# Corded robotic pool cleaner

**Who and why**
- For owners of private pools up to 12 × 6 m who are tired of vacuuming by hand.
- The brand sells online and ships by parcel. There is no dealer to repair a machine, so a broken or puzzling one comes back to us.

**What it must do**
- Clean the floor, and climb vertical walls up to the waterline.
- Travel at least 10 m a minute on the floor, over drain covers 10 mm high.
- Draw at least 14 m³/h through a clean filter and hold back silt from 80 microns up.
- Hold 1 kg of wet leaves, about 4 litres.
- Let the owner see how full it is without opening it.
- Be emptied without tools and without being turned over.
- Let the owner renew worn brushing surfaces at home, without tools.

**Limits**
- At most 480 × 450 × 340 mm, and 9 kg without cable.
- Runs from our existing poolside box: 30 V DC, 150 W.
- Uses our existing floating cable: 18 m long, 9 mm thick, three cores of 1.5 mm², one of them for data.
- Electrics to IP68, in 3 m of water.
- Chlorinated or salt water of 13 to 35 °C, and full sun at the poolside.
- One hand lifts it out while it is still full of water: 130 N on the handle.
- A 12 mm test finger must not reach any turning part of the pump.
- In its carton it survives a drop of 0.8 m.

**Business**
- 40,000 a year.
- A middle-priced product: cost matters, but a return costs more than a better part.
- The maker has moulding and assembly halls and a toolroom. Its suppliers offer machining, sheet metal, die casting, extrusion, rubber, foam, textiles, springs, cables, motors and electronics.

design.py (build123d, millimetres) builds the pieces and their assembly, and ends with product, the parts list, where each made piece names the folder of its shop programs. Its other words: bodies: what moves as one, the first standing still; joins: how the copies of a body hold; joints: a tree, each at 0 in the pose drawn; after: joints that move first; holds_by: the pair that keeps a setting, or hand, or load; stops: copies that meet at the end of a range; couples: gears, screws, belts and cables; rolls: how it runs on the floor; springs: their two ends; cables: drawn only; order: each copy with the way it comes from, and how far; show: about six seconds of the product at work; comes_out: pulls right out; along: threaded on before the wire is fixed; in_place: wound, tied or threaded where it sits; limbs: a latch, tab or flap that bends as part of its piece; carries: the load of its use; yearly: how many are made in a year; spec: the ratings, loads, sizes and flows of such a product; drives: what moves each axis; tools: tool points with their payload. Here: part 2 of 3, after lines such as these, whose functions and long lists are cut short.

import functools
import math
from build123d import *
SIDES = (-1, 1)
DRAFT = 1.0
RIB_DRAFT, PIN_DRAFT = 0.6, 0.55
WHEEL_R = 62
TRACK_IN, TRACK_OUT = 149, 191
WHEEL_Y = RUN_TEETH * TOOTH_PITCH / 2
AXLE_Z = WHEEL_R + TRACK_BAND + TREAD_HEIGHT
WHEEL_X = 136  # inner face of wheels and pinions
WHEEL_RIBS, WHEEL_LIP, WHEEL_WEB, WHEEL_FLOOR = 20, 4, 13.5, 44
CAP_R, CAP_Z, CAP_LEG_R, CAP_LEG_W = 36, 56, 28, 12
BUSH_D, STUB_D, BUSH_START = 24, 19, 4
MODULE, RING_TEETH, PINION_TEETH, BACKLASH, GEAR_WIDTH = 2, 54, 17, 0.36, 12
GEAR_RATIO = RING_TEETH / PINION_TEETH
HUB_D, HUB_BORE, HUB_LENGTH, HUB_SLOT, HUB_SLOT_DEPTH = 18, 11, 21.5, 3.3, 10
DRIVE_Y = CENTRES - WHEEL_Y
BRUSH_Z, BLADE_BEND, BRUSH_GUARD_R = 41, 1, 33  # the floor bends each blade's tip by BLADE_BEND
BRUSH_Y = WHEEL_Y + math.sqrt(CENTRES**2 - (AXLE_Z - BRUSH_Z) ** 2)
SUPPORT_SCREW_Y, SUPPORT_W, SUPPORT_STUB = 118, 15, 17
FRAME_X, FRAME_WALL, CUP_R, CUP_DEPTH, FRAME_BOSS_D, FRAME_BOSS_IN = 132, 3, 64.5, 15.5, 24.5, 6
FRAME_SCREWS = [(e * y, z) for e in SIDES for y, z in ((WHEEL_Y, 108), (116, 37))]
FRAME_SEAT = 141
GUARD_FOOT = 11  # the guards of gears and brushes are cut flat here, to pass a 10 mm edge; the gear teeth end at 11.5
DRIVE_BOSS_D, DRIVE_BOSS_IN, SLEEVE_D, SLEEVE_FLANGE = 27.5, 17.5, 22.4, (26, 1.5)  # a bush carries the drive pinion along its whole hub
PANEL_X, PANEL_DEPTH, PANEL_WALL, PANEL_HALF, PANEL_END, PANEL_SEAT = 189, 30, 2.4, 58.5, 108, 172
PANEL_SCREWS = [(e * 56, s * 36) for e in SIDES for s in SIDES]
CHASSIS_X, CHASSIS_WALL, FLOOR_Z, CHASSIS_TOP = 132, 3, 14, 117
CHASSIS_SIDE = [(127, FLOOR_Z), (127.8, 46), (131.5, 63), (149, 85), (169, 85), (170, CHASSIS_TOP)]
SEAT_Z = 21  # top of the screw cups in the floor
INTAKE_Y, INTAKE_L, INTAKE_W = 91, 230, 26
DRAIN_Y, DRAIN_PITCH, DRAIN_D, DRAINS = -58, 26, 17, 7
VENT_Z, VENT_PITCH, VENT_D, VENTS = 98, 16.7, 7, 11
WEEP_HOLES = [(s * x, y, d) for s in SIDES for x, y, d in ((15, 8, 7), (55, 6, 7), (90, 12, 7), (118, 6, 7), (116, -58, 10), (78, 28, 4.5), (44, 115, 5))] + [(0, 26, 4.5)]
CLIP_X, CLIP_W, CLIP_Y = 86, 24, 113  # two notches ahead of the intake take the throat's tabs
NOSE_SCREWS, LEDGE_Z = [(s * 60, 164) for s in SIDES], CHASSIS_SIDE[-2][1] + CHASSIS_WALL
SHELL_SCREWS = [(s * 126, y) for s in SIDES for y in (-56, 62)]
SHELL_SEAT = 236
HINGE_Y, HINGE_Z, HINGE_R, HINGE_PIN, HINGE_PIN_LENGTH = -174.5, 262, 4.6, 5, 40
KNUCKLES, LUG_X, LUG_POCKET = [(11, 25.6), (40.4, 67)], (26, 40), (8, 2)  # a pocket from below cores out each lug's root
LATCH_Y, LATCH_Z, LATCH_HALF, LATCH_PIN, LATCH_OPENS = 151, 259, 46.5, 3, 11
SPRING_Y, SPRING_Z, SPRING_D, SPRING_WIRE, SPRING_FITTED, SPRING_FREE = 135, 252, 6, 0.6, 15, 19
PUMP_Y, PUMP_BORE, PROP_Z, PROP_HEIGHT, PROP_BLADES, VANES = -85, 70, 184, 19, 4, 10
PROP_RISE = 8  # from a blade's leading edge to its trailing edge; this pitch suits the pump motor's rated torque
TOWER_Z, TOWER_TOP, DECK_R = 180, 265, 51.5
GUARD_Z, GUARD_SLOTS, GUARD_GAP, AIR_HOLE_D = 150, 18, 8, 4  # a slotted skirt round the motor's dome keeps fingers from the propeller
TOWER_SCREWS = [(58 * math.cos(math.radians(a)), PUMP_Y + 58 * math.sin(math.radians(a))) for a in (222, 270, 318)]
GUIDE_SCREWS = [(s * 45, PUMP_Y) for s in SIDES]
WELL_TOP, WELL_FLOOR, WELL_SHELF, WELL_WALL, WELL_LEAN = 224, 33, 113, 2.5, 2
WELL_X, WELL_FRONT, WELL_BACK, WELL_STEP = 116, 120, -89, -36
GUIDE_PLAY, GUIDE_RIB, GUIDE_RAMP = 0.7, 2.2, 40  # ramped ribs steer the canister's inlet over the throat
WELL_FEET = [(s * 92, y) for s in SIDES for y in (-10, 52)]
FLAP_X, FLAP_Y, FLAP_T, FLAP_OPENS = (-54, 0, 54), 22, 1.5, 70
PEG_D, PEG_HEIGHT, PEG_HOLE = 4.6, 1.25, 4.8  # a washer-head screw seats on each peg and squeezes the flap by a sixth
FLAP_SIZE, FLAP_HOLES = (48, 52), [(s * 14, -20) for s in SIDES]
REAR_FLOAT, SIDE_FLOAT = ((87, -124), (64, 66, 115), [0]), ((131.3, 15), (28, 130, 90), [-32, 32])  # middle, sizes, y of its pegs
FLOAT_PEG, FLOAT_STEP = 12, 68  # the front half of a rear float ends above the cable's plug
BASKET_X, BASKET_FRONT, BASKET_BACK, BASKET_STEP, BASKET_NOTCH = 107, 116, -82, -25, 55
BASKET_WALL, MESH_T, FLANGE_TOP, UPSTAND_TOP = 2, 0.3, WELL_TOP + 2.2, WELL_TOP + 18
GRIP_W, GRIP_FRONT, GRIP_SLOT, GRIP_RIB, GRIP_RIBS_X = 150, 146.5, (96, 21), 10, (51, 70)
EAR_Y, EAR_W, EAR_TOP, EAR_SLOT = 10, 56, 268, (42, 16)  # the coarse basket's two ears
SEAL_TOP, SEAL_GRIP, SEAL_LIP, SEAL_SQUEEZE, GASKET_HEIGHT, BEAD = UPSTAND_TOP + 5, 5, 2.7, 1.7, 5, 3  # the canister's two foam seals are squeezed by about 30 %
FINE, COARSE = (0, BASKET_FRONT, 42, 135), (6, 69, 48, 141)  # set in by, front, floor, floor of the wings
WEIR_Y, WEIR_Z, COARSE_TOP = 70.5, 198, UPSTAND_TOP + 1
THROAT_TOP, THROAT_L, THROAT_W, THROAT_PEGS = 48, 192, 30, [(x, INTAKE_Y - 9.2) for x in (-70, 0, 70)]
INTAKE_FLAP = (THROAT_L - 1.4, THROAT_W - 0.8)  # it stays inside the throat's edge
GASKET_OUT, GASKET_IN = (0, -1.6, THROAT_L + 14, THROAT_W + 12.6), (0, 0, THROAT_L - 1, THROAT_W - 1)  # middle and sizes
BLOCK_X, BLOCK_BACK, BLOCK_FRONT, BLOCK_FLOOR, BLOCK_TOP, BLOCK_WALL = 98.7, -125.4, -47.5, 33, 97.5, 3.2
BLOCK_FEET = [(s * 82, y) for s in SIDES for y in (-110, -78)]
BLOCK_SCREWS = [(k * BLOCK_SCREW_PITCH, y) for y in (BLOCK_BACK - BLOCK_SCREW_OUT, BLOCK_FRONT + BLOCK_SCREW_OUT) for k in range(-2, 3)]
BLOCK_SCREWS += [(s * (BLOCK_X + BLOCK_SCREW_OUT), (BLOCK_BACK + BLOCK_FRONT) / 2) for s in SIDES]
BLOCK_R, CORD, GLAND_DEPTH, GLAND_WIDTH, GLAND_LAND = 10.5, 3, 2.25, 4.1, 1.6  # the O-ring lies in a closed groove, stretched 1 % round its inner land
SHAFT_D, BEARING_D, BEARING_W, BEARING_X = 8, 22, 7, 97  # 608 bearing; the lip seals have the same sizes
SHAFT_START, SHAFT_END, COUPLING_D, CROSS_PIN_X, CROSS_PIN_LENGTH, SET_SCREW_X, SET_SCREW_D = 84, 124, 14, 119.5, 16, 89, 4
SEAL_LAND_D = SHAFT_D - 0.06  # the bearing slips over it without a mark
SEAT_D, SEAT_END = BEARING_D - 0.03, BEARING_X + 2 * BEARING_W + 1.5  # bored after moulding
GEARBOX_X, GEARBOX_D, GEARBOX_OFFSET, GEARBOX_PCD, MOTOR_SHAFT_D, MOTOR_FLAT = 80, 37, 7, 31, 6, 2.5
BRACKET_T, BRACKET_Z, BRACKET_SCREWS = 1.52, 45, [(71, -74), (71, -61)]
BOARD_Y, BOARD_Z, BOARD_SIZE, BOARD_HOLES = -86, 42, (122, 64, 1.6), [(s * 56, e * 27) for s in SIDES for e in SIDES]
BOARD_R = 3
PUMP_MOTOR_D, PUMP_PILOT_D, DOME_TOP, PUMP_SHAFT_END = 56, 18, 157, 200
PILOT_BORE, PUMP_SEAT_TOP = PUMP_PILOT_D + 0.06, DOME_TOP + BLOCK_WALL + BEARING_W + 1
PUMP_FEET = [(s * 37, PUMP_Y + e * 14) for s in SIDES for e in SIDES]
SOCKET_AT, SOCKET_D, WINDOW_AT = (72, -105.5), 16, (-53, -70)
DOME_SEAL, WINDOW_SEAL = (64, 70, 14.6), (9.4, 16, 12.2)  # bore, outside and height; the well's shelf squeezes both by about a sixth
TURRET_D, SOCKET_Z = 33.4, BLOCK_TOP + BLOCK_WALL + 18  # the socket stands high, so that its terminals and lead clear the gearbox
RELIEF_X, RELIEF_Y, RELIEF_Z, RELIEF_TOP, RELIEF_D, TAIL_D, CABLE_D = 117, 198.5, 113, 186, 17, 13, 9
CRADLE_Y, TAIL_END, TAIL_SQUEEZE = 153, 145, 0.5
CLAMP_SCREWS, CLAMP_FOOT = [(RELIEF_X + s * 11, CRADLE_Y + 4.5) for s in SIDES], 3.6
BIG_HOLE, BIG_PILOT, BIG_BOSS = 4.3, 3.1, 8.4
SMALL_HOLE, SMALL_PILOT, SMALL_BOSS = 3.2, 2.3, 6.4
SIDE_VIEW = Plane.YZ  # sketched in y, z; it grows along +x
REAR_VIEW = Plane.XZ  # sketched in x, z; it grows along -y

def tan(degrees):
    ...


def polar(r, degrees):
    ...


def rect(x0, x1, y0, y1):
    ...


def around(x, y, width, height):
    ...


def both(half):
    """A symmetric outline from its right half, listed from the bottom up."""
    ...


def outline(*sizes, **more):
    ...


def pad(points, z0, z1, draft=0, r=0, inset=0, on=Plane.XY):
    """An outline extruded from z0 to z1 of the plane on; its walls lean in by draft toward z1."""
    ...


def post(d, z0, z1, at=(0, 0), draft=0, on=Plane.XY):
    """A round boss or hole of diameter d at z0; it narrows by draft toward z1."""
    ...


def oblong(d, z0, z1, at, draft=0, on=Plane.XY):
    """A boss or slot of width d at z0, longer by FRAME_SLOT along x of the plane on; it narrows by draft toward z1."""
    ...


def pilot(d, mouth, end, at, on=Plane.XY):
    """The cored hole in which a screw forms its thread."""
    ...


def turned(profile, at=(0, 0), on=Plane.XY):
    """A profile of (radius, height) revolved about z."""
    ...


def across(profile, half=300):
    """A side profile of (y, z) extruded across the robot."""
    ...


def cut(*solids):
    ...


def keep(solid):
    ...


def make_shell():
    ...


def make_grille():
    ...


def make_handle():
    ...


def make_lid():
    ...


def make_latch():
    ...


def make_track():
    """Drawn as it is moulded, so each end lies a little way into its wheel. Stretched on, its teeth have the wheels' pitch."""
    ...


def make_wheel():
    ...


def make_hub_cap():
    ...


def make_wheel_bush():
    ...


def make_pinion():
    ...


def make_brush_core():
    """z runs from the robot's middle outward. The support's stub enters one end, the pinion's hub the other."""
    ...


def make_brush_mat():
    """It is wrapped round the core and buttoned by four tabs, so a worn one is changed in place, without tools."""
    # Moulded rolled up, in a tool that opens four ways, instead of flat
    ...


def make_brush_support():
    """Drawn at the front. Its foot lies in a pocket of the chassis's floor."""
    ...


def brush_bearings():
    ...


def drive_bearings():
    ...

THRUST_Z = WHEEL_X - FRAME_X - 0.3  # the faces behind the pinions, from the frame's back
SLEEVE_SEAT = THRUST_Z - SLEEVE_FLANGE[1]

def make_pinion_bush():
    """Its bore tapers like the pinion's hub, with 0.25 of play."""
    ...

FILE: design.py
def make_side_frame():
    """The same at both ends, so that one moulding serves left and right. z = 0 lies on the chassis."""
    wall, seat, reach = FRAME_WALL, FRAME_SEAT - FRAME_X, PANEL_SEAT - FRAME_X
    shoulder, tip = WHEEL_X + BUSH_START - 0.3 - FRAME_X, WHEEL_X + WHEEL_FLOOR + 0.3 - FRAME_X
    with BuildPart() as frame:
        with BuildSketch():
            Rectangle(2 * WHEEL_Y, 2 * (AXLE_Z - FLOOR_Z))
            with Locations([(e * WHEEL_Y, 0) for e in SIDES]):
                Circle(CUP_R)
            with Locations([(e * BRUSH_Y, BRUSH_Z - AXLE_Z) for e in SIDES]):
                Circle(BRUSH_GUARD_R)  # guards the brush's end
        extrude(amount=wall)
        for e in SIDES:
            axle = (e * WHEEL_Y, 0)
            add(turned([(CUP_R - 2.8, wall), (CUP_R, wall), (CUP_R - 0.3, CUP_DEPTH), (CUP_R - 2.5, CUP_DEPTH)], axle))
            add(turned([(0, wall), (14.5, wall), (14.4, shoulder), (STUB_D / 2, shoulder), (STUB_D / 2 - 0.42, tip), (0, tip)], axle))
            cut(turned([(0, 0), (12, 0), (11.9, shoulder - 2.8), (7.2, shoulder - 2.8), (6.7, tip - 2.8), (4, tip - 2.8), (3.8, tip - 16), (0, tip - 16)], axle), pilot(BIG_PILOT, tip, tip - 16, axle))
        add([pad(around(0, s * (AXLE_Z - FLOOR_Z - 1.3), 2 * WHEEL_Y - 68, 2.6), wall, CUP_DEPTH, RIB_DRAFT) for s in SIDES])
        add([pad(around(x, 0, 2.2, 2 * (AXLE_Z - FLOOR_Z) - 3), wall, 12, RIB_DRAFT) for x in (-26, 26)])
        for at in brush_bearings():
            add(turned([(0, -FRAME_BOSS_IN), (FRAME_BOSS_D / 2 - 0.3, -FRAME_BOSS_IN), (FRAME_BOSS_D / 2, 0), (FRAME_BOSS_D / 2, THRUST_Z), (0, THRUST_Z)], at))
            cut(post(HUB_D + 0.45, 5, -FRAME_BOSS_IN - 1, at, RIB_DRAFT))
        for at in drive_bearings():
            add(post(DRIVE_BOSS_D, 0, -DRIVE_BOSS_IN, at, RIB_DRAFT))
            cut(post(SLEEVE_D, SLEEVE_SEAT, -DRIVE_BOSS_IN, at, PIN_DRAFT), post(SLEEVE_FLANGE[0] + 0.4, SLEEVE_SEAT, wall, at))
        for y, z in FRAME_SCREWS:  # slotted sockets on the chassis's bosses
            add(oblong(14, wall, seat + 2.8, (y, z - AXLE_Z), DRAFT))
            cut(oblong(BIG_BOSS + 0.4, 0, seat, (y, z - AXLE_Z), DRAFT), oblong(BIG_HOLE, 0, 20, (y, z - AXLE_Z)))
        for at in PANEL_SCREWS:
            add(post(15.4, wall, reach, at, DRAFT))
            cut(post(10.6, 0, reach - 2.6, at, DRAFT), post(BIG_HOLE, 0, reach, at))
        cut(pad(rect(-250, 250, -80, GUARD_FOOT - AXLE_Z), -1, CUP_DEPTH + 1, -RIB_DRAFT))
    return frame.part


def panel_body(inset=0):
    r = WHEEL_R + 2 + inset
    with BuildPart() as body:
        add(pad(around(0, 0, 2 * PANEL_END, 2 * PANEL_HALF), -inset, -PANEL_DEPTH - inset, -DRAFT, 3, inset))
        cut(*(turned([(0, -40), (r - 0.6, -40), (r, -5 - inset / 2), (r + 8, 1 - inset / 2), (0, 1)], (e * WHEEL_Y, 0)) for e in SIDES))
    return body.part


def make_side_panel():
    """z = 0 is its outer face."""
    seat = PANEL_SEAT - PANEL_X
    with BuildPart() as panel:
        add(panel_body())
        cut(panel_body(PANEL_WALL))
        add([post(BIG_BOSS - 0.6, seat, -1, at, -RIB_DRAFT) for at in PANEL_SCREWS])
        cut(*(pilot(BIG_PILOT, seat, -PANEL_WALL, at) for at in PANEL_SCREWS))
        add([pad(around(x, 0, 1.4, 2 * PANEL_HALF - 2), -1, -10, RIB_DRAFT) for x in (-25, 25)])
    return panel.part


# ---------------------------------------------------------------- chassis and water path


def chassis_room(inset=CHASSIS_WALL):
    with BuildPart() as room:
        add(pad(both([*CHASSIS_SIDE[:-1], (CHASSIS_SIDE[-1][0] + 1, CHASSIS_TOP + 33)]), -150, 150, inset=inset, on=SIDE_VIEW))
        keep(pad(around(0, 0, 2 * (CHASSIS_X - inset - 0.5), 400), FLOOR_Z, CHASSIS_TOP + 40, -RIB_DRAFT))
        cut(*(pad(rect(-SUPPORT_W / 2 - 0.4, SUPPORT_W / 2 + 0.4, e * (SUPPORT_SCREW_Y - 7.3), e * 140), FLOOR_Z, SEAT_Z + inset, DRAFT, inset=-0.85 * inset) for e in SIDES))
        cut(*(post(9.4 + 1.7 * inset, FLOOR_Z, SEAT_Z - CHASSIS_WALL + inset, at, DRAFT) for at in BLOCK_FEET + WELL_FEET))
    return room.part


def chassis_side_holes(s):
    """The round hole at the rear centres the side frame on the output shaft; the slot at the front keeps it level."""
    pilots = [post(BIG_PILOT, s * 124, s * 150, at, on=SIDE_VIEW) for at in FRAME_SCREWS]
    sizes = DRIVE_BOSS_D + 0.4, s * 126, s * 150
    return [*pilots, post(*sizes, (DRIVE_Y, AXLE_Z), on=SIDE_VIEW), oblong(*sizes, (-DRIVE_Y, AXLE_Z), on=SIDE_VIEW)]


def chassis_vents():
    return [post(VENT_D, 160, 200, ((k - VENTS // 2) * VENT_PITCH, VENT_Z), on=REAR_VIEW) for k in range(VENTS)]


def clip_notches():
    return [pad(rect(s * (CLIP_X - CLIP_W / 2), s * (CLIP_X + CLIP_W / 2), CLIP_Y, 135), FLOOR_Z, FLOOR_Z + 12, DRAFT, 2) for s in SIDES]


def boss_hollows():
    """The tall bosses are cored out from below, up to their screws."""
    return [post(4.6, LEDGE_Z - CHASSIS_WALL, CHASSIS_TOP - 16, at, RIB_DRAFT) for at in NOSE_SCREWS + CLAMP_SCREWS]


def tail_slot():
    r = TAIL_D / 2 - TAIL_SQUEEZE
    return pad([(RELIEF_X + x, z) for x, z in both([(r - 0.1, RELIEF_Z - r), (r + 0.3, CHASSIS_TOP + 10)])], 1 - CRADLE_Y, -175, r=r - 0.2, on=REAR_VIEW)


def make_chassis():
    with BuildPart() as chassis:
        add(across(both(CHASSIS_SIDE), CHASSIS_X))
        add([post(BIG_BOSS, s * CHASSIS_X, s * FRAME_SEAT, at, DRAFT, SIDE_VIEW) for s in SIDES for at in FRAME_SCREWS])
        cut(chassis_room())
        cut(*(pad(rect(-SUPPORT_W / 2 - 0.4, SUPPORT_W / 2 + 0.4, e * (SUPPORT_SCREW_Y - 7.3), e * 140), FLOOR_Z, SEAT_Z, DRAFT) for e in SIDES))
        add([post(BIG_BOSS - 0.6, SEAT_Z + 1, BLOCK_FLOOR - 0.8, (0, e * SUPPORT_SCREW_Y), RIB_DRAFT) for e in SIDES])
        cut(*(post(BIG_PILOT, SEAT_Z, BLOCK_FLOOR, (0, e * SUPPORT_SCREW_Y)) for e in SIDES))
        for at in BLOCK_FEET + WELL_FEET:  # sunk screws
            cut(post(9.4, FLOOR_Z, SEAT_Z - CHASSIS_WALL, at, DRAFT), post(BIG_HOLE, FLOOR_Z, SEAT_Z, at))
        with BuildSketch(Plane.XY.offset(FLOOR_Z)):  # intake and drains
            with Locations((0, INTAKE_Y)):
                RectangleRounded(INTAKE_L + 5.4, INTAKE_W + 5.4, 6.2)
            with Locations((0, DRAIN_Y)), GridLocations(DRAIN_PITCH, 0, DRAINS, 1):
                Circle(DRAIN_D / 2)
            for x, y, d in WEEP_HOLES:
                with Locations((x, y)):
                    Circle(d / 2)
        extrude(amount=CHASSIS_WALL, mode=Mode.SUBTRACT)
        cut(*clip_notches())
        # Bosses for the shell's nose, and the cradle of the cable's tail between two more
        add(pad(rect(CLAMP_SCREWS[0][0], CHASSIS_X - 1.5, CRADLE_Y, CRADLE_Y + 2.8), LEDGE_Z - 1, CHASSIS_TOP, RIB_DRAFT))
        add([post(BIG_BOSS - 0.6, LEDGE_Z - 1, CHASSIS_TOP, at, RIB_DRAFT) for at in NOSE_SCREWS + CLAMP_SCREWS])
        cut(*(pilot(BIG_PILOT, CHASSIS_TOP, CHASSIS_TOP - 14, at) for at in NOSE_SCREWS + CLAMP_SCREWS), *boss_hollows(), tail_slot())
        cut(*chassis_side_holes(-1), *chassis_side_holes(1), *chassis_vents())
    return chassis.part


def throat_body(inset=0):
    levels = [(FLOOR_Z - inset, INTAKE_L + 4.8 + inset / 5, INTAKE_W + 4.8 + inset / 5), (18.5 - inset / 4, INTAKE_L + 5, INTAKE_W + 5), (WELL_FLOOR - inset, THROAT_L + 6 - inset, INTAKE_W + 4.5)]
    with BuildPart() as body:
        add(Solid.make_loft([outline(around(0, INTAKE_Y, a, b), z, inset, 6) for z, a, b in levels], ruled=True))
        add(pad(around(0, INTAKE_Y, THROAT_L, THROAT_W), WELL_FLOOR - inset, THROAT_TOP - inset, RIB_DRAFT, 5, inset))
    return body.part


def make_throat():
    """It sits in the floor's slot; the well holds it down by its shoulders."""
    floor = FLOOR_Z + CHASSIS_WALL
    with BuildPart() as throat:
        add(throat_body())
        add(pad(rect(-INTAKE_L / 2 - 7, INTAKE_L / 2 + 7, INTAKE_Y - INTAKE_W / 2 - 7, INTAKE_Y + INTAKE_W / 2 + 2.7), floor, floor + 2, r=3))
        for s in SIDES:  # tabs, whose ribs lie in the floor's notches
            add(pad(rect(s * (CLIP_X - CLIP_W / 2 + 3), s * (CLIP_X + CLIP_W / 2 - 3), INTAKE_Y + INTAKE_W / 2, CLIP_Y + 10), floor, floor + 2, r=2))
            add([pad(around(s * CLIP_X + x, CLIP_Y + 4.7, 1.6, 8.6), floor, FLOOR_Z + 0.5, DRAFT) for x in (-3.5, 3.5)])
        cut(throat_body(2.3))
        cut(pad(rect(-THROAT_L / 2 + 3, THROAT_L / 2 - 3, INTAKE_Y - 6, INTAKE_Y + THROAT_W / 2 - 2.8), THROAT_TOP - 4, THROAT_TOP, r=2.5))
        for x, y in THROAT_PEGS:
            add([post(PEG_D, THROAT_TOP, THROAT_TOP + PEG_HEIGHT, (x, y)), pad(rect(x - 3.2, x + 3.2, y - 4.4, y + 3), THROAT_TOP - 1, THROAT_TOP - 9, DRAFT, 1)])
            cut(pilot(SMALL_PILOT, THROAT_TOP + PEG_HEIGHT, THROAT_TOP - 7.4, (x, y)))
    return throat.part


def make_intake_flap():
    with BuildPart() as flap:
        with BuildSketch(Plane.XY.offset(THROAT_TOP)):
            with Locations((0, INTAKE_Y)):
                RectangleRounded(*INTAKE_FLAP, 5)
            with Locations(THROAT_PEGS):
                Circle(PEG_HOLE / 2, mode=Mode.SUBTRACT)
        extrude(amount=FLAP_T)
    return flap.part


def make_drain_flap():
    """Suction holds it shut. Out of the water it bends down and lets the well empty."""
    with BuildPart() as flap:
        with BuildSketch():
            RectangleRounded(*FLAP_SIZE, 4)
            with Locations(FLAP_HOLES):
                Circle(PEG_HOLE / 2, mode=Mode.SUBTRACT)
        extrude(amount=FLAP_T)
    return flap.part


def make_throat_gasket():
    """It joins the throat to the canister's floor, so that no dirt goes round the mesh."""
    with BuildPart() as gasket:
        add(pad(around(*GASKET_OUT), 0, GASKET_HEIGHT, r=8))
        cut(pad(around(*GASKET_IN), 0, GASKET_HEIGHT, r=4.5))
    return gasket.part


def well_body(inset=0):
    with BuildPart() as body:
        add(pad(rect(-WELL_X, WELL_X, WELL_STEP, WELL_FRONT), WELL_TOP, WELL_FLOOR + inset, WELL_LEAN, 14, inset))
        add(pad(rect(-WELL_X, WELL_X, WELL_BACK, 40), WELL_TOP, WELL_SHELF + inset, WELL_LEAN, 14, inset))
        add(post(2 * (DECK_R - inset), WELL_TOP, WELL_SHELF + inset, (0, PUMP_Y), WELL_LEAN))
    return body.part


def float_pegs(inset=0):
    places = [(s * x, y + along) for (x, y), _, pegs in (REAR_FLOAT, SIDE_FLOAT) for along in pegs for s in SIDES]
    return [post(FLOAT_PEG - 2 * inset, WELL_TOP, WELL_TOP - 42 + inset, at, RIB_DRAFT) for at in places]


def drain_pegs():
    return [(x + u, FLAP_Y + v) for x in FLAP_X for u, v in FLAP_HOLES]


def guide_rib(at, way, z0, z1, depth):
    """A rib on a wall that leans like the well's. It stands out by depth toward the angle way at z0, and runs out into the wall at z1."""
    lean, up = -abs(z1 - z0) * tan(WELL_LEAN), math.copysign(1, z1 - z0)
    profile = [(-1, z0), (depth, z0), (depth - 0.4 * GUIDE_RAMP * tan(WELL_LEAN), z1 - up * 0.6 * abs(z1 - z0)), (lean - 0.2, z1), (lean - 1, z1)]
    with BuildPart() as rib:
        add(pad(profile, -5, 5, on=REAR_VIEW))
        keep(pad(around(0, 0, 40, GUIDE_RIB), z0, z1, PIN_DRAFT))
    return rib.part.moved(Pos(*at) * Rot(0, 0, way))


def well_guides():
    floor = WELL_FLOOR + WELL_WALL
    inset = WELL_WALL + (WELL_TOP - floor) * tan(WELL_LEAN)
    sides = [guide_rib((s * (WELL_X - inset), 30), 90 + 90 * s, floor, floor + 1.4 * GUIDE_RAMP, WELL_X - WELL_WALL - BASKET_X - GUIDE_PLAY) for s in SIDES]
    return sides + [guide_rib((s * 70, WELL_STEP + inset), 90, floor, floor + 1.4 * GUIDE_RAMP, BASKET_STEP - WELL_STEP - WELL_WALL - GUIDE_PLAY) for s in SIDES]


def basket_guides():
    """Wedges under the flange centre the canister's top."""
    sides = [guide_rib((s * BASKET_X, 88), 90 - 90 * s, WELL_TOP, WELL_TOP - GUIDE_RAMP, WELL_X - WELL_WALL - BASKET_X - GUIDE_PLAY) for s in SIDES]
    return sides + [guide_rib((s * 78, BASKET_BACK), -90, WELL_TOP, WELL_TOP - GUIDE_RAMP, BASKET_BACK - WELL_BACK - WELL_WALL - GUIDE_PLAY) for s in SIDES]


def make_well():
    """The suction chamber round the baskets and under the pump."""
    deck = WELL_TOP - WELL_WALL
    with BuildPart() as well:
        add(well_body())
        with BuildSketch(Plane.XY.offset(deck)):
            add(Face(outline(both([(104, -149), (WELL_X + 3, -98), (WELL_X + 3, WELL_FRONT + 3)]), r=12)))
            with Locations([(x - math.copysign(5, x), y) for x, y in SHELL_SCREWS]):
                SlotCenterToCenter(10, 13)
            with Locations((0, SIDE_FLOAT[0][1])):  # wings over the side floats
                RectangleRounded(2 * SIDE_FLOAT[0][0] + 18, 116, 8)
            with Locations((0, WELL_FRONT + 10.3)):  # room for the fingers in the canister's grip
                RectangleRounded(GRIP_SLOT[0] + 6, 20, 2, mode=Mode.SUBTRACT)
        extrude(amount=WELL_WALL)
        cut(well_body(WELL_WALL))
        add(well_guides())
        add([post(BIG_BOSS, WELL_TOP, SHELL_SEAT, at, RIB_DRAFT) for at in SHELL_SCREWS])
        add([post(SMALL_BOSS, deck, deck - 6, at, RIB_DRAFT) for at in TOWER_SCREWS])
        add([post(BIG_BOSS, WELL_FLOOR, SEAT_Z, at, RIB_DRAFT) for at in WELL_FEET])
        add(float_pegs())
        cut(*float_pegs(2), *(pilot(BIG_PILOT, SHELL_SEAT, deck, at) for at in SHELL_SCREWS), *(post(SMALL_PILOT, deck - 6, WELL_TOP, at) for at in TOWER_SCREWS))
        cut(*(pilot(BIG_PILOT, SEAT_Z, WELL_FLOOR + 0.5, at) for at in WELL_FEET))
        with BuildSketch(Plane.XY.offset(WELL_FLOOR)):
            with Locations((0, INTAKE_Y)):
                RectangleRounded(THROAT_L + 0.8, THROAT_W + 1, 5.4)
            with Locations([(x + d, FLAP_Y + 5) for x in FLAP_X for d in (-10, 10)]):
                RectangleRounded(17, 32, 3)
        extrude(amount=WELL_WALL, mode=Mode.SUBTRACT)
        for at in drain_pegs():
            add([post(PEG_D, WELL_FLOOR, WELL_FLOOR - PEG_HEIGHT, at), post(SMALL_BOSS, WELL_FLOOR + 1, WELL_FLOOR + 7.5, at, DRAFT)])
            cut(pilot(SMALL_PILOT, WELL_FLOOR - PEG_HEIGHT, WELL_FLOOR + 7.5, at))
        # The motor's dome centres the well, and so the tower round the propeller
        cut(post(PUMP_MOTOR_D + 9.4, WELL_SHELF, WELL_SHELF + WELL_WALL, (0, PUMP_Y)), post(11, WELL_SHELF, WELL_SHELF + WELL_WALL, WINDOW_AT))
    return well.part


def make_float(kind):
    _, (width, length, height), pegs = kind
    with BuildPart() as block:
        add(pad(around(0, 0, width, length), 0, -height, 1.5, 8))
        cut(*(post(FLOAT_PEG - 0.8, 0, -44, (0, y), DRAFT) for y in pegs))
    return block.part


def make_rear_float():
    with BuildPart() as block:
        add(make_float(REAR_FLOAT))
        cut(across([(0.5, -FLOAT_STEP), (50, -FLOAT_STEP), (50, -130), (-1.5, -130)]))
    return block.part


def make_side_float():
    return make_float(SIDE_FLOAT)


def basket_plan(inset, z0, z1, draft=0, front=BASKET_FRONT, back=BASKET_BACK):
    """The outline of a basket, wrapped round the pump tower."""
    with BuildPart() as plan:
        add(pad(rect(-BASKET_X, BASKET_X, back, front), z0, z1, draft, 16, inset))
        cut(post(2 * (BASKET_NOTCH + inset), z0, z1, (0, PUMP_Y), -draft))
    return plan.part


def basket_body(basket, inset=0):
    nest, front, floor, wing = basket
    with BuildPart() as body:
        add(basket_plan(nest + inset, WELL_TOP, wing + inset, WELL_LEAN, front + nest))
        add(pad(rect(-BASKET_X, BASKET_X, BASKET_STEP, front + nest), WELL_TOP, floor + inset, WELL_LEAN, 16, nest + inset))
    return body.part


def mesh_outlines(basket):
    """Side, rear and floor panels; heights count from the basket's floor."""
    nest, front, floor, wing = basket
    back, step, end, half = BASKET_BACK + 16, BASKET_STEP + 16, min(front - 10, WEIR_Y - 3), BASKET_X - 16
    return {"side": [(step, 4), (end, 4), (end, 212 - floor), (back, 212 - floor), (back, wing + 5 - floor), (step, wing + 5 - floor)],
            "rear": rect(-half, half, 4, wing - floor - 3), "floor": rect(-half + nest, half - nest, step + nest, end - 1)}


def mesh_places(basket):
    """Where the panels lie on the frame's inside."""
    nest, _, floor, _ = basket
    inset, (c, s) = nest + BASKET_WALL + (WELL_TOP - floor) * tan(WELL_LEAN), polar(1, WELL_LEAN)
    left = Plane((inset - BASKET_X, 0, floor), x_dir=(0, 1, 0), z_dir=(c, 0, s))
    right = Plane((BASKET_X - inset, 0, floor), x_dir=(0, 1, 0), z_dir=(c, 0, -s)).offset(-MESH_T)
    rear = Plane((0, BASKET_STEP + inset, floor), x_dir=(-1, 0, 0), z_dir=(0, c, s))
    return {"side": [left.location, right.location], "rear": [rear.location], "floor": [Pos(0, 0, floor + BASKET_WALL)]}


def basket_windows(basket):
    """The windows behind each panel: left, right, rear, floor."""
    panels, places, rim = mesh_outlines(basket), mesh_places(basket), 3
    (step, low), (end, _), (_, top), (back, _), (_, wing), _ = panels["side"]
    side = [rect(step, end, low, wing + 2), rect(step, end, wing, top), rect(back, step + 2, wing, top)]
    split = lambda p: [rect(s * -1, s * p[1][0], p[0][1], p[2][1]) for s in SIDES]
    holes = [(side, places["side"][0], -3), (side, places["side"][1], 3), (split(panels["rear"]), places["rear"][0], -3), (split(panels["floor"]), places["floor"][0], -3)]
    return [pad(w, out, -out, 5, 7, rim - 0.2).moved(place) for windows, place, out in holes for w in windows]


def make_mesh(basket, panel):
    with BuildPart() as mesh:
        add(pad(mesh_outlines(basket)[panel], 0, MESH_T))
    return mesh.part


def make_fine_side_mesh():
    return make_mesh(FINE, "side")


def make_fine_rear_mesh():
    return make_mesh(FINE, "rear")


def make_fine_floor_mesh():
    return make_mesh(FINE, "floor")


def make_coarse_side_mesh():
    return make_mesh(COARSE, "side")


def make_coarse_rear_mesh():
    return make_mesh(COARSE, "rear")


def make_coarse_floor_mesh():
    return make_mesh(COARSE, "floor")


def make_fine_basket():
    """The canister: the water climbs the chimney in its front and spills over the weir."""
    floor, flange, (slot_w, slot_depth) = FINE[2], FLANGE_TOP, GRIP_SLOT
    lean, bar = (WELL_TOP - floor) * tan(WELL_LEAN), WELL_FRONT + 0.5 + slot_depth
    inlet = rect(-BASKET_X, BASKET_X, WEIR_Y + 0.3 - lean, BASKET_FRONT)
    with BuildPart() as basket:
        add(basket_body(FINE))
        with BuildSketch(Plane.XY.offset(WELL_TOP)):
            add(Face(outline(rect(-WELL_X, WELL_X, WELL_BACK - 1, WELL_FRONT + 3), r=14)))  # the flange shuts the well
            add(Face(outline(rect(-GRIP_W / 2, GRIP_W / 2, BASKET_FRONT - 10, GRIP_FRONT), r=4)))
            with Locations((0, bar - slot_depth / 2)):
                RectangleRounded(slot_w, slot_depth, 8, mode=Mode.SUBTRACT)
            with Locations((0, PUMP_Y)):
                Circle(DECK_R + 1.2, mode=Mode.SUBTRACT)
        extrude(amount=flange - WELL_TOP)
        add(basket_plan(0, flange, UPSTAND_TOP, RIB_DRAFT))
        add(pad(rect(-GRIP_RIBS_X[1] - 1.2, GRIP_RIBS_X[1] + 1.2, bar + 1.5, bar + 4.1), flange, flange + GRIP_RIB, RIB_DRAFT))  # ribs tie the grip's bar to the wall
        add([pad(rect(s * x - 1.2, s * x + 1.2, BASKET_FRONT - 1, bar + 3), flange, flange + GRIP_RIB, RIB_DRAFT) for s in SIDES for x in GRIP_RIBS_X])
        add(basket_guides())
        cut(basket_body(FINE, BASKET_WALL), basket_plan(BASKET_WALL, WELL_TOP, SEAL_TOP, -RIB_DRAFT))
        with BuildPart():
            add(pad(around(0, WEIR_Y, 240, 4), floor + 1, WEIR_Z, 0.52))
            keep(basket_body(FINE, 1))
        # The chimney's walls run on under the floor as a bead that presses on the throat's gasket; its mouth is chamfered and has no ledge
        add(pad(inlet, floor, floor - BEAD, WELL_LEAN, 16, lean))
        cut(pad(inlet, floor + BASKET_WALL, floor - BEAD, -RIB_DRAFT, 16, lean + BASKET_WALL), pad(inlet, floor - BEAD, floor, 16, 16, lean + BASKET_WALL - 0.7))
        cut(*basket_windows(FINE))
    return basket.part


def coarse_spillway():
    return pad(around(0, COARSE[1], 170, 16), WEIR_Z, COARSE_TOP + 1, -3)


def ear_slot(s):
    return pad(around(EAR_Y, COARSE_TOP + 2 + EAR_SLOT[1] / 2, *EAR_SLOT), s * 95, s * 200, r=7, on=SIDE_VIEW)


def make_coarse_basket():
    """It slips through the rim seal without touching. It is lifted by its ears, by which the shut lid also keeps it from floating up."""
    nest, front, floor, _ = COARSE
    wall = BASKET_X - nest + (COARSE_TOP - WELL_TOP) * tan(WELL_LEAN)
    with BuildPart() as basket:
        add([basket_body(COARSE), basket_plan(nest, WELL_TOP, COARSE_TOP, -WELL_LEAN, front + nest)])
        cut(basket_body(COARSE, BASKET_WALL), basket_plan(nest + BASKET_WALL, WELL_TOP, COARSE_TOP, -WELL_LEAN, front + nest))
        with BuildPart():
            add([pad(around(s * (wall - BASKET_WALL / 2), EAR_Y, BASKET_WALL, EAR_W), COARSE_TOP, EAR_TOP, PIN_DRAFT) for s in SIDES])
            keep(pad(rect(EAR_Y - EAR_W / 2, EAR_Y + EAR_W / 2, WELL_TOP, EAR_TOP), -120, 120, r=10, on=SIDE_VIEW))
        cut(coarse_spillway(), *(ear_slot(s) for s in SIDES))
        cut(*basket_windows(COARSE))
        add([pad(around(s * (BASKET_X - 14.3), 25, 1.8, 50), floor, FINE[2] + BASKET_WALL, RIB_DRAFT) for s in SIDES])  # feet
    return basket.part


def make_rim_seal():
    """Closed-cell foam."""
    foot = UPSTAND_TOP - SEAL_GRIP
    with BuildPart() as seal:
        add(basket_plan(-SEAL_LIP, foot, SEAL_TOP))
        cut(basket_plan(BASKET_WALL + SEAL_LIP, foot, SEAL_TOP))
        with BuildPart(mode=Mode.SUBTRACT):  # a groove that grips the basket's upstand
            add(basket_plan(0.4, foot, UPSTAND_TOP))
            cut(basket_plan(BASKET_WALL - 0.4, foot, UPSTAND_TOP))
    return seal.part


def air_hole(angle=72):
    """Drilled right under the deck and between two vanes, it leads the well's air into the pump's outlet."""
    return post(AIR_HOLE_D, PUMP_BORE / 2 - 2, PUMP_BORE / 2 + 8, (0, WELL_TOP - AIR_HOLE_D / 2 - 0.5), on=SIDE_VIEW).rotate(Axis.Z, angle)


def make_tower():
    r, deck, top, step = PUMP_BORE / 2, WELL_TOP + WELL_WALL, TOWER_TOP, PROP_Z + PROP_HEIGHT + 5
    with BuildPart() as tower:
        with BuildSketch(Plane.XZ):
            Polygon((r + 0.35, GUARD_Z), (r + 2.4, GUARD_Z), (r + 3, step - 3), (r + 4.6, step), (r + 4.8, WELL_TOP), (DECK_R, WELL_TOP), (DECK_R, deck), (r + 5.3, deck), (r + 4.8, top),
                    (r + 2.9, top), (r + 2.3, step + 1.5), (r + 0.3, step - 1.5), (r, TOWER_Z + 1.5), align=None)
        revolve()
        with PolarLocations(0, GUARD_SLOTS):
            add(pad(rect(r - 2, r + 5, -GUARD_GAP / 2, GUARD_GAP / 2), GUARD_Z, TOWER_Z, RIB_DRAFT), mode=Mode.SUBTRACT)
        cut(air_hole())
        with BuildSketch(Plane.XY.offset(WELL_TOP)):
            for x, y in TOWER_SCREWS:
                SlotCenterPoint((0.9 * x, 0.9 * (y - PUMP_Y)), (x, y - PUMP_Y), 10)
            Circle(r + 4, mode=Mode.SUBTRACT)
            with Locations([(x, y - PUMP_Y) for x, y in TOWER_SCREWS]):
                Circle(SMALL_HOLE / 2, mode=Mode.SUBTRACT)
        extrude(amount=WELL_WALL)
        for x, _ in GUIDE_SCREWS:
            add([post(SMALL_BOSS + 0.8, deck, top, (x, 0), RIB_DRAFT), pad(around(0.915 * x, 0, 4, 2.6), deck, top, RIB_DRAFT)])
            cut(pilot(SMALL_PILOT, top, top - 10, (x, 0)), post(4.2, WELL_TOP, top - 12, (x, 0), RIB_DRAFT))
    return tower.part

def make_flow_guide():
    r, top, low = PUMP_BORE / 2, TOWER_TOP + 2.4, PROP_Z + PROP_HEIGHT + 12
    with BuildPart() as guide:
        with BuildSketch(Plane.XY.offset(TOWER_TOP)):
            Circle(r + 8)
            SlotCenterToCenter(2 * GUIDE_SCREWS[1][0], 9)
            with Locations([(x, 0) for x, _ in GUIDE_SCREWS]):
                Circle(SMALL_HOLE / 2, mode=Mode.SUBTRACT)
        extrude(amount=top - TOWER_TOP)
        add(post(2 * r + 5.4, TOWER_TOP, low, draft=RIB_DRAFT))
        cut(post(2 * r + 0.6, low, top, draft=-RIB_DRAFT))
        add(post(16, low, top, draft=RIB_DRAFT))
        with PolarLocations(0, VANES, 18):
            add(pad(rect(6, r + 1.8, -1.05, 1.05), low, top, 0.52))
        add(turned([(23, low), (25, low), (24.8, low + 8), (23.2, low + 8)]))  # keeps fingers from the propeller
        cut(post(12.4, low, top - 2, draft=RIB_DRAFT), *(air_hole(angle) for angle in (72, 252)))  # so the guide fits either way round
    return guide.part


def blade_section(x, below=1.2, above=1.2, beyond=0):
    """The propeller's blade where it crosses x: steep at the root, flat at the tip."""
    half, rise, middle = 0.7 + 0.6 * x, -PROP_RISE / 2, PROP_HEIGHT / 2
    run, climb = half * (1 + beyond), rise * (1 + beyond)
    foot = run + (below * tan(1.5) if beyond else 0)
    return Wire.make_polygon([(x, -foot, middle - climb - below), (x, foot, middle + climb - below), (x, run, middle + climb + above), (x, -run, middle - climb + above)])


def under_blades():
    wedge = Solid.make_loft([blade_section(x, 30, 0, 0.03) for x in (4.5, PUMP_BORE / 2 + 1)], ruled=True)
    return [wedge.rotate(Axis.Z, 360 * k / PROP_BLADES) for k in range(PROP_BLADES)]


def make_propeller():
    """Two flats drive it along the whole of its bore."""
    seat, hub = PUMP_SHAFT_END - PROP_Z, 12
    with BuildPart() as propeller:
        with PolarLocations(0, PROP_BLADES):
            add(Solid.make_loft([blade_section(4.5, 1.9, 1.9), blade_section(PUMP_BORE / 2 + 1, 1, 1)], ruled=True))
        keep(post(PUMP_BORE - 2, 0, PROP_HEIGHT))
        with BuildPart():  # the hub's draft runs upward between the blades and downward under them
            add(post(hub, 0, PROP_HEIGHT, draft=PIN_DRAFT))
            cut(*under_blades())
        with BuildPart():
            add(under_blades())
            keep(post(hub + 0.5, PROP_HEIGHT, 0, draft=PIN_DRAFT))
        cut(flatted(MOTOR_SHAFT_D, 0, seat, SIDES, 0.03), turned([(0, 0), (MOTOR_SHAFT_D / 2 + 0.6, 0), (MOTOR_FLAT - 0.1, 1.2), (0, 1.2)]), post(SMALL_HOLE, seat, PROP_HEIGHT, draft=DRAFT))
    return propeller.part


# ---------------------------------------------------------------- motor block


def block_plan(z0, z1, inset=0, draft=0):
    return pad(rect(-BLOCK_X, BLOCK_X, BLOCK_BACK, BLOCK_FRONT), z0, z1, draft, BLOCK_R, inset)


def block_flange(z0, z1):
    with BuildPart() as flange:
        add(block_plan(z0, z1, -4))
        add([pad(around(*at, BIG_BOSS + 1, BIG_BOSS + 1), z0, z1, r=2.5) for at in BLOCK_SCREWS])
    return flange.part


def shaft_bore(s, stock=0):
    """The seat of bearing and seal; the mould leaves stock in it, with draft."""
    r, mouth = SEAT_D / 2, SEAT_END - 1
    bore = [(0, 90), (9, 90), (9, BEARING_X), (r - stock, BEARING_X), (r - stock / 2, mouth - stock), (r + 0.5, SEAT_END), (0, SEAT_END)]
    return turned([(r, s * x) for r, x in bore], (DRIVE_Y, AXLE_Z), SIDE_VIEW)


def housing_room(inset=BLOCK_WALL):
    return block_plan(BLOCK_TOP, BLOCK_FLOOR + inset, inset, 1.5)


def floor_bosses():
    return [((x, BOARD_Y + y), BOARD_Z) for x, y in BOARD_HOLES] + [((s * x, y), BRACKET_Z) for s in SIDES for x, y in BRACKET_SCREWS]


def make_housing(stock=0):
    floor, gland = BLOCK_FLOOR + BLOCK_WALL, BLOCK_TOP - GLAND_DEPTH
    with BuildPart() as housing:
        add(block_plan(BLOCK_TOP, BLOCK_FLOOR, draft=1.5))
        add(block_flange(BLOCK_TOP - 4.4, BLOCK_TOP))
        add([post(BIG_BOSS, BLOCK_TOP - 2, BLOCK_TOP - 11, at, RIB_DRAFT) for at in BLOCK_SCREWS])
        add([post(BEARING_D + 6.4, s * 92, s * SEAT_END, (DRIVE_Y, AXLE_Z), DRAFT, SIDE_VIEW) for s in SIDES])
        add([post(BIG_BOSS, BLOCK_FLOOR, SEAT_Z, at, RIB_DRAFT) for at in BLOCK_FEET])
        add([post(SMALL_BOSS, BLOCK_FLOOR, z - 11, at, RIB_DRAFT) for at, z in floor_bosses() if z - 11 < BLOCK_FLOOR])
        cut(housing_room(), *(shaft_bore(s, stock) for s in SIDES))
        with BuildPart(mode=Mode.SUBTRACT):  # the O-ring's groove
            add(block_plan(gland, BLOCK_TOP, GLAND_LAND - GLAND_WIDTH))
            cut(block_plan(gland, BLOCK_TOP, GLAND_LAND))
        add([post(SMALL_BOSS, floor, z, at, RIB_DRAFT) for at, z in floor_bosses()])
        cut(*(pilot(SMALL_PILOT, z, z - 8.8, at) for at, z in floor_bosses()))
        cut(*(pilot(BIG_PILOT, BLOCK_TOP, BLOCK_TOP - 11, at) for at in BLOCK_SCREWS), *(pilot(BIG_PILOT, SEAT_Z, BLOCK_FLOOR + 0.5, at) for at in BLOCK_FEET))
    return housing.part


def dome(inset=0):
    return post(PUMP_MOTOR_D + 9.4 - 2 * inset, BLOCK_TOP, DOME_TOP + BLOCK_WALL - inset, (0, PUMP_Y), DRAFT)


def turret(inset=0):
    return post(TURRET_D - 2 * inset, BLOCK_TOP, SOCKET_Z - inset, SOCKET_AT, DRAFT)


def pump_bore(stock=0):
    """The bore for the pump motor's pilot and the seat of its seal, which are bored in one set-up; the mould leaves stock in them."""
    spigot, seat, floor = PILOT_BORE / 2, SEAT_D / 2, DOME_TOP + BLOCK_WALL
    return turned([(0, DOME_TOP), (spigot + 0.4, DOME_TOP), (spigot - stock, DOME_TOP + 0.4 + stock), (spigot - stock, floor), (seat - stock, floor),
                   (seat - stock / 2, PUMP_SEAT_TOP - 1 - stock), (seat + 0.5, PUMP_SEAT_TOP), (0, PUMP_SEAT_TOP)], (0, PUMP_Y))


def make_block_cover(stock=0):
    top = BLOCK_TOP + BLOCK_WALL
    with BuildPart() as cover:
        add(block_flange(BLOCK_TOP, top))
        add(block_plan(BLOCK_TOP, BLOCK_TOP - 5, BLOCK_WALL + 0.3, 3))
        cut(block_plan(BLOCK_TOP, BLOCK_TOP - 5, BLOCK_WALL + 2.3, -DRAFT))
        add([dome(), turret(), post(BEARING_D + 6, DOME_TOP + BLOCK_WALL, PUMP_SEAT_TOP, (0, PUMP_Y), DRAFT)])
        add([post(BIG_BOSS, top, BLOCK_TOP + 13, at, RIB_DRAFT) for at in PUMP_FEET])
        add([pad(around(s * 47, -99, 2, 42), top, top + 6, DRAFT) for s in SIDES])
        cut(dome(BLOCK_WALL), turret(BLOCK_WALL), *(pilot(BIG_PILOT, BLOCK_TOP, BLOCK_TOP + 10.8, at) for at in PUMP_FEET))
        cut(pump_bore(stock))
        cut(*(post(BIG_HOLE, BLOCK_TOP, top, at) for at in BLOCK_SCREWS), post(SOCKET_D + 0.3, BLOCK_TOP, SOCKET_Z, SOCKET_AT), post(10.1, BLOCK_TOP, top, WINDOW_AT))
    return cover.part


def make_light_window():
    """The LED on the board shines through it into the well. It stands on its energy director, which is drawn before the weld melts it down."""
    with BuildPart() as window:
        with BuildSketch(Plane.XZ):
            Polygon((3.4, -2), (4.7, -2), (5, -1.5), (5, 0.4), (5.8, 0.4), (6.1, 0), (6.3, 0), (6.6, 0.4), (7.5, 0.4), (7.5, 2.2), (5.1, 2.2), (4.9, 17.5), (3.4, 19), (0, 19), (0, 17.2), (3.1, 17.2), align=None)
        revolve()
    return window.part


def make_dome_seal():
    """Closed-cell foam. Like the window's seal, it keeps the hull's water from entering the well past the mesh."""
    return make_ring(*DOME_SEAL)


def make_window_seal():
    return make_ring(*WINDOW_SEAL)


def make_block_o_ring():
    path = outline(rect(-BLOCK_X, BLOCK_X, BLOCK_BACK, BLOCK_FRONT), 0, GLAND_LAND - GLAND_WIDTH / 2, BLOCK_R)
    with BuildPart() as ring:
        with BuildSketch(Plane(path @ 0, z_dir=path % 0)):
            Circle(CORD / 2)
        sweep(path=path)
    return ring.part


def gearbox_holes():
    return [(DRIVE_Y + GEARBOX_OFFSET + u, AXLE_Z + v) for u, v in (polar(GEARBOX_PCD / 2, a) for a in (60, 120, 240, 300))]


BRACKET_PLATE = [(-82, BRACKET_Z + 3 * BRACKET_T), (-82, BRACKET_Z + 2 * BRACKET_T), (-55, BRACKET_Z + 2 * BRACKET_T), (-55, 62), (-86, 87), (-119, 87), (-119, BRACKET_Z + 3 * BRACKET_T)]
BRACKET_FOOT = (65, -82, -55)  # its inner edge, and from where to where it runs


def make_right_bracket():
    t, (edge, y0, y1) = BRACKET_T, BRACKET_FOOT
    with BuildPart() as bracket:
        with BuildSketch(SIDE_VIEW.offset(GEARBOX_X)):
            add(Face(outline(BRACKET_PLATE)))
            with Locations((DRIVE_Y, AXLE_Z)):
                Circle(6.1, mode=Mode.SUBTRACT)
            with Locations(gearbox_holes()):
                Circle(1.7, mode=Mode.SUBTRACT)
        extrude(amount=t)
        with BuildSketch(REAR_VIEW.offset(-y0)):
            with Locations((GEARBOX_X - t, BRACKET_Z + 2 * t)):
                Circle(2 * t)
                Circle(t, mode=Mode.SUBTRACT)
                Rectangle(2 * t, 2 * t, align=(Align.MIN, Align.MAX), mode=Mode.INTERSECT)
            with Locations((edge, BRACKET_Z)):
                Rectangle(GEARBOX_X - t - edge, t, align=Align.MIN)
        extrude(amount=y0 - y1)
        cut(*(post(3.4, BRACKET_Z, BRACKET_Z + t, at) for at in BRACKET_SCREWS))
    return bracket.part


def make_left_bracket():
    with BuildPart() as bracket:
        add(mirror(make_right_bracket(), Plane.YZ, mode=Mode.PRIVATE))
    return bracket.part


def flatted(d, z0, z1, sides=(1,), grow=0):
    """A shaft with a flat toward +x, or on both sides."""
    with BuildPart() as shaft:
        add(post(d + 2 * grow, z0, z1))
        cut(*(pad(rect(s * (MOTOR_FLAT + grow), s * d, -d, d), z0, z1) for s in sides))
    return shaft.part


def make_output_shaft():
    """z = 0 is the shoulder that bears on the 608 bearing's inner ring."""
    back, end, r = SHAFT_START - BEARING_X, SHAFT_END - BEARING_X, COUPLING_D / 2
    with BuildPart() as shaft:
        with BuildSketch(Plane.XZ):
            Polygon((0, -1.5), (MOTOR_SHAFT_D / 2, -1.5), (MOTOR_SHAFT_D / 2, back), (r - 0.4, back), (r, back + 0.4), (r, -1.2), (5.8, 0), (SHAFT_D / 2, 0), (SHAFT_D / 2, BEARING_W),
                    (SEAL_LAND_D / 2, BEARING_W + 0.3), (SEAL_LAND_D / 2, end - 1), (SHAFT_D / 2 - 0.5, end), (0, end), align=None)
        revolve()
        cut(post(SET_SCREW_D, 0, r + 1, (0, SET_SCREW_X - BEARING_X), on=SIDE_VIEW), post(3, -5, 5, (0, CROSS_PIN_X - BEARING_X), on=REAR_VIEW))
    return shaft.part


def make_board():
    with BuildPart() as board:
        with BuildSketch():
            RectangleRounded(*BOARD_SIZE[:2], BOARD_R)
            with Locations(BOARD_HOLES):
                Circle(SMALL_HOLE / 2, mode=Mode.SUBTRACT)
        extrude(amount=BOARD_SIZE[2])
    return board.part


def make_cable_clamp():
    """A saddle, screwed on both sides. It squeezes the relief's tail into the chassis's cradle, and the tail's collar bears on both."""
    (left, y), (right, _), r = *CLAMP_SCREWS, TAIL_D / 2 - TAIL_SQUEEZE
    end = 2 * y - CRADLE_Y + 1
    with BuildPart() as clamp:
        add(pad(rect(left - 3.8, right + 3.8, CRADLE_Y, end), CHASSIS_TOP, CHASSIS_TOP + CLAMP_FOOT, DRAFT, 2))
        add(post(2 * (r + CLAMP_FOOT), -CRADLE_Y - 0.1, 0.1 - end, (RELIEF_X, RELIEF_Z), on=REAR_VIEW))
        cut(post(2 * r, -CRADLE_Y, -end, (RELIEF_X, RELIEF_Z), on=REAR_VIEW), pad(rect(left - 4, right + 4, CRADLE_Y, end), 100, CHASSIS_TOP))
        cut(*(post(BIG_HOLE, 110, 125, at) for at in CLAMP_SCREWS))
    return clamp.part


# ---------------------------------------------------------------- bought parts


def gearmotor_holes():
    """In the gearmotor's own frame: its shaft on z, its body toward +x."""
    return [(y - DRIVE_Y, z - AXLE_Z) for y, z in gearbox_holes()]


def make_gearmotor():
    body = (GEARBOX_OFFSET, 0)
    with BuildPart() as motor:
        add([post(GEARBOX_D, -24, 0, body), post(34.5, -67, -24, body), post(30, -77, -67, body), post(12, 0, 3)])
        cut(post(MOTOR_SHAFT_D + 0.06, -10, 3), *(post(3, -6, 0, at) for at in gearmotor_holes()))
    return motor.part


def make_gearmotor_shaft():
    with BuildPart() as shaft:
        add([post(MOTOR_SHAFT_D, -9.9, 3.6), flatted(MOTOR_SHAFT_D, 3.6, 13.5)])
    return shaft.part


def make_pump_motor():
    """z = 0 is the top of its foot flange. Its pilot centres it in the cover, right under the seal."""
    top, spigot = DOME_TOP - 0.4 - BLOCK_TOP, PUMP_PILOT_D / 2
    with BuildPart() as motor:
        add(turned([(0, -3), (PUMP_MOTOR_D / 2, -3), (PUMP_MOTOR_D / 2, top - 2), (PUMP_MOTOR_D / 2 - 2, top), (spigot, top), (spigot, top + 2.7), (spigot - 0.5, top + 3.2), (0, top + 3.2)]))
        add(pad(around(0, 0, 84, 38), -3, 0, r=5))
        cut(post(SHAFT_D + 0.06, 6, top + 4), *(post(BIG_HOLE, -3, 0, (x, y - PUMP_Y)) for x, y in PUMP_FEET))
    return motor.part


def make_pump_shaft():
    """A cone leads the seal's lips up from the flats to the land."""
    step, end = PROP_Z - 0.5 - BLOCK_TOP, PUMP_SHAFT_END - BLOCK_TOP
    with BuildPart() as shaft:
        add([turned([(0, 6.1), (SHAFT_D / 2, 6.1), (SHAFT_D / 2, step - 3), (MOTOR_SHAFT_D / 2, step), (0, step)]), flatted(MOTOR_SHAFT_D, step, end, SIDES)])
        cut(post(3, end - 9, end))
    return shaft.part


def make_ring(bore, outside, width):
    with BuildPart() as ring:
        with BuildSketch():
            Circle(outside / 2)
            Circle(bore / 2, mode=Mode.SUBTRACT)
        extrude(amount=width)
    return ring.part


def make_lip_seal():
    r, out, w = SHAFT_D / 2, BEARING_D / 2 + 0.1, BEARING_W
    with BuildPart() as seal:
        with BuildSketch(Plane.XZ):
            Polygon((out - 0.4, 0), (out, 0.6), (out, w), (out - 1.8, w), (out - 1.8, 1.8), (r + 2.6, 1.8), (r + 2.4, w - 1), (r + 0.6, w - 1), (r - 0.15, w - 2.2), (r + 0.7, 2.4), (r - 0.1, 0.6), (r + 0.6, 0), align=None)
        revolve()
    return seal.part


def make_socket():
    """z = 0 lies on the cover's turret."""
    with BuildPart() as socket:
        add([post(SOCKET_D, -11, 14), post(22, 0, 3)])
    return socket.part


def make_socket_nut():
    with BuildPart() as nut:
        with BuildSketch():
            RegularPolygon(9.5, 6, major_radius=False)
            Circle(SOCKET_D / 2, mode=Mode.SUBTRACT)
        extrude(amount=4)
    return nut.part


def make_plug():
    with BuildPart() as plug:
        add([post(22, 3.5, 16), post(17, 16, 31), post(14, 0, 22, (0, 23.5), 2, SIDE_VIEW)])
        cut(post(SOCKET_D, 3.5, 14))
    return plug.part


def make_cable_relief():
    """The ribbed boot that is moulded on the floating cable; its tail lies under the clamp, with a collar behind it."""
    height, knee, ribs = RELIEF_TOP - RELIEF_Z, 3 * CABLE_D, 5
    pitch = (height - knee + 3) / ribs
    with BuildPart() as relief:
        with BuildLine() as path:
            FilletPolyline((0, TAIL_END - RELIEF_Y, 0), (0, 0, 0), (0, 0, height), radius=knee)
        with BuildSketch(Plane(path.line @ 0, z_dir=path.line % 0)):
            Circle(TAIL_D / 2)
        sweep(path=path.line)
        add([post(RELIEF_D, height - k * pitch, height - (k + 1) * pitch + 2.5) for k in range(ribs)])
        add(post(TAIL_D + 6, RELIEF_Y - CRADLE_Y + 0.1, RELIEF_Y - CRADLE_Y + 6, on=REAR_VIEW))
    return relief.part


def make_desiccant():
    with BuildPart() as sachet:
        Box(34, 32, 6, align=(Align.CENTER, Align.CENTER, Align.MAX))
        fillet(sachet.edges().group_by(Axis.Z)[0], 3)
    return sachet.part


def make_screw(d, length, head, high, point):
    """A pan head with a cross recess; the shank points to -z."""
    with BuildPart() as screw:
        with BuildSketch(Plane.XZ):
            Polygon((0, -length), (d / 2 - min(point, d * 0.4), -length), (d / 2, point - length), (d / 2, 0), (head / 2, 0), (head / 2, 0.55 * high), (head / 3, high), (0, high), align=None)
        revolve()
        with PolarLocations(0, 2, angular_range=180):
            add(pad([(-0.28 * head, high), (0, 0.15 * high), (0.28 * head, high)], -0.1 * d, 0.1 * d, on=REAR_VIEW), mode=Mode.SUBTRACT)
    return screw.part


def make_flap_screw():
    with BuildPart() as screw:
        add([make_screw(3, 8, 5.4, 2.6, 0.5), post(8, 0, 0.8)])
    return screw.part


def make_set_screw():
    with BuildPart() as screw:
        add(turned([(0, -4), (1.55, -4), (SET_SCREW_D / 2, -3.52), (SET_SCREW_D / 2, 0), (0, 0)]))
        with BuildSketch():
            RegularPolygon(1, 6, major_radius=False)
        extrude(amount=-1.5, mode=Mode.SUBTRACT)
    return screw.part


def make_pin(d, length):
    with BuildPart() as pin:
        Cylinder(d / 2, length, align=(Align.CENTER, Align.CENTER, Align.MIN))
        chamfer(pin.edges().filter_by(GeomType.CIRCLE), d / 10)
    return pin.part


def make_cross_pin():
    with BuildPart() as pin:
        add(turned([(0.9, 0), (1.3, 0), (1.54, 0.6), (1.54, CROSS_PIN_LENGTH - 0.6), (1.3, CROSS_PIN_LENGTH), (0.9, CROSS_PIN_LENGTH)]))
        cut(pad(rect(0, 2, -0.15, 0.15), 0, CROSS_PIN_LENGTH))
    return pin.part


def make_latch_spring():
    return make_ring(SPRING_D - 2 * SPRING_WIRE, SPRING_D, SPRING_FITTED)


# ---------------------------------------------------------------- places

CORNERS = [(s, e) for s in SIDES for e in SIDES]  # left rear, left front, right rear, right front
MAT_ANGLES = {(-1, -1): 194, (1, -1): 61, (-1, 1): 123, (1, 1): 0}


def outward(s, x, y=0, z=AXLE_Z, angle=0):
    """On side s, z pointing out and x at angle from the front toward the top."""
    return Plane((s * x, y, z), x_dir=(0, *polar(1, angle)), z_dir=(s, 0, 0)).location


def brush_angle(s, e):
    """The angle nearest to the wanted one at which the brush's pinion meshes with the ring gear."""
    toward = math.degrees(math.atan2(BRUSH_Z - AXLE_Z, e * (BRUSH_Y - WHEEL_Y)))
    meshed, step = toward * (1 - GEAR_RATIO), 360 / PINION_TEETH
    return meshed + step * round((MAT_ANGLES[s, e] - meshed) / step)


def at_wheel(s, e, x=WHEEL_X):
    return outward(s, x, e * WHEEL_Y)


def at_brush(s, e, x):
    return outward(s, x, e * BRUSH_Y, BRUSH_Z, brush_angle(s, e))


def upright(s, x):
    return outward(s, x, angle=90 - 90 * s)


def driven(point, toward):
    """A screw whose head bears at point and whose shank points toward."""
    return Plane(point, z_dir=-Vector(toward)).location


def on_shaft(s, x, angle=0):
    return outward(s, x, DRIVE_Y, AXLE_Z, angle)


def under_deck(s, kind):
    x, y = kind[0]
    return Pos(s * x, y, WELL_TOP - WELL_WALL)


def copies(name, first, last=None):
    return [f"{name}-{n}" for n in range(first, (last or first) + 1)]


UP, DOWN = (0, 0, 1), (0, 0, -1)
COVER_Z = BLOCK_TOP + BLOCK_WALL

if __name__ == "__main__":
    wheel, cap, bush, pinion, pinion_bush, track = make_wheel(), make_hub_cap(), make_wheel_bush(), make_pinion(), make_pinion_bush(), make_track()
    core, mat, support, frame, panel = make_brush_core(), make_brush_mat(), make_brush_support(), make_side_frame(), make_side_panel()
    drain_flap, flap_screw, fine_side, coarse_side = make_drain_flap(), make_flap_screw(), make_fine_side_mesh(), make_coarse_side_mesh()
    rear_float, side_float = make_rear_float(), make_side_float()
    gearmotor, gearmotor_shaft, output_shaft, lip_seal = make_gearmotor(), make_gearmotor_shaft(), make_output_shaft(), make_lip_seal()
    inner_ring, outer_ring = make_ring(SHAFT_D, 12.5, BEARING_W), make_ring(12.5, BEARING_D, BEARING_W)
    big_screw, long_screw, small_screw = make_screw(3.9, 13, 7.4, 3.24, 3.12), make_screw(3.9, 16, 7.4, 3.24, 3.12), make_screw(2.9, 9.5, 5.5, 2.41, 2.32)
    motor_screw, propeller_screw, set_screw = make_screw(3, 6, 5.6, 2.4, 0.36), make_screw(3, 10, 5.6, 2.4, 0.36), make_set_screw()
    cross_pin, hinge_pin = make_cross_pin(), make_pin(HINGE_PIN, HINGE_PIN_LENGTH)
    fine, coarse = mesh_places(FINE), mesh_places(COARSE)
    assembly = Compound(children=[
        Location() * make_chassis(),  # Chassis-1
        Location() * make_shell(),  # Shell-1
        Location() * make_grille(),  # Grille-1
        Location() * make_handle(),  # Front handle-1
        Location() * make_lid(),  # Lid-1
        Location() * make_latch(),  # Latch-1
        Pos(0, SPRING_Y, SPRING_Z) * make_latch_spring(),  # Latch spring-1
        *[outward(s, KNUCKLES[0][0] + 2, HINGE_Y, HINGE_Z) * hinge_pin for s in SIDES],  # Hinge pin
        outward(1, -LATCH_HALF, LATCH_Y, LATCH_Z) * make_pin(LATCH_PIN, 2 * LATCH_HALF),  # Latch pin-1
        *[upright(s, FRAME_X) * frame for s in SIDES],  # Side frame
        *[upright(s, PANEL_X) * panel for s in SIDES],  # Side panel
        *[upright(s, TRACK_IN) * track for s in SIDES],  # Track
        *[at_wheel(s, e) * wheel for s, e in CORNERS],  # Wheel
        *[at_wheel(s, e) * bush for s, e in CORNERS],  # Wheel bush
        *[at_wheel(s, e, WHEEL_X + CAP_Z) * cap for s, e in CORNERS],  # Hub cap
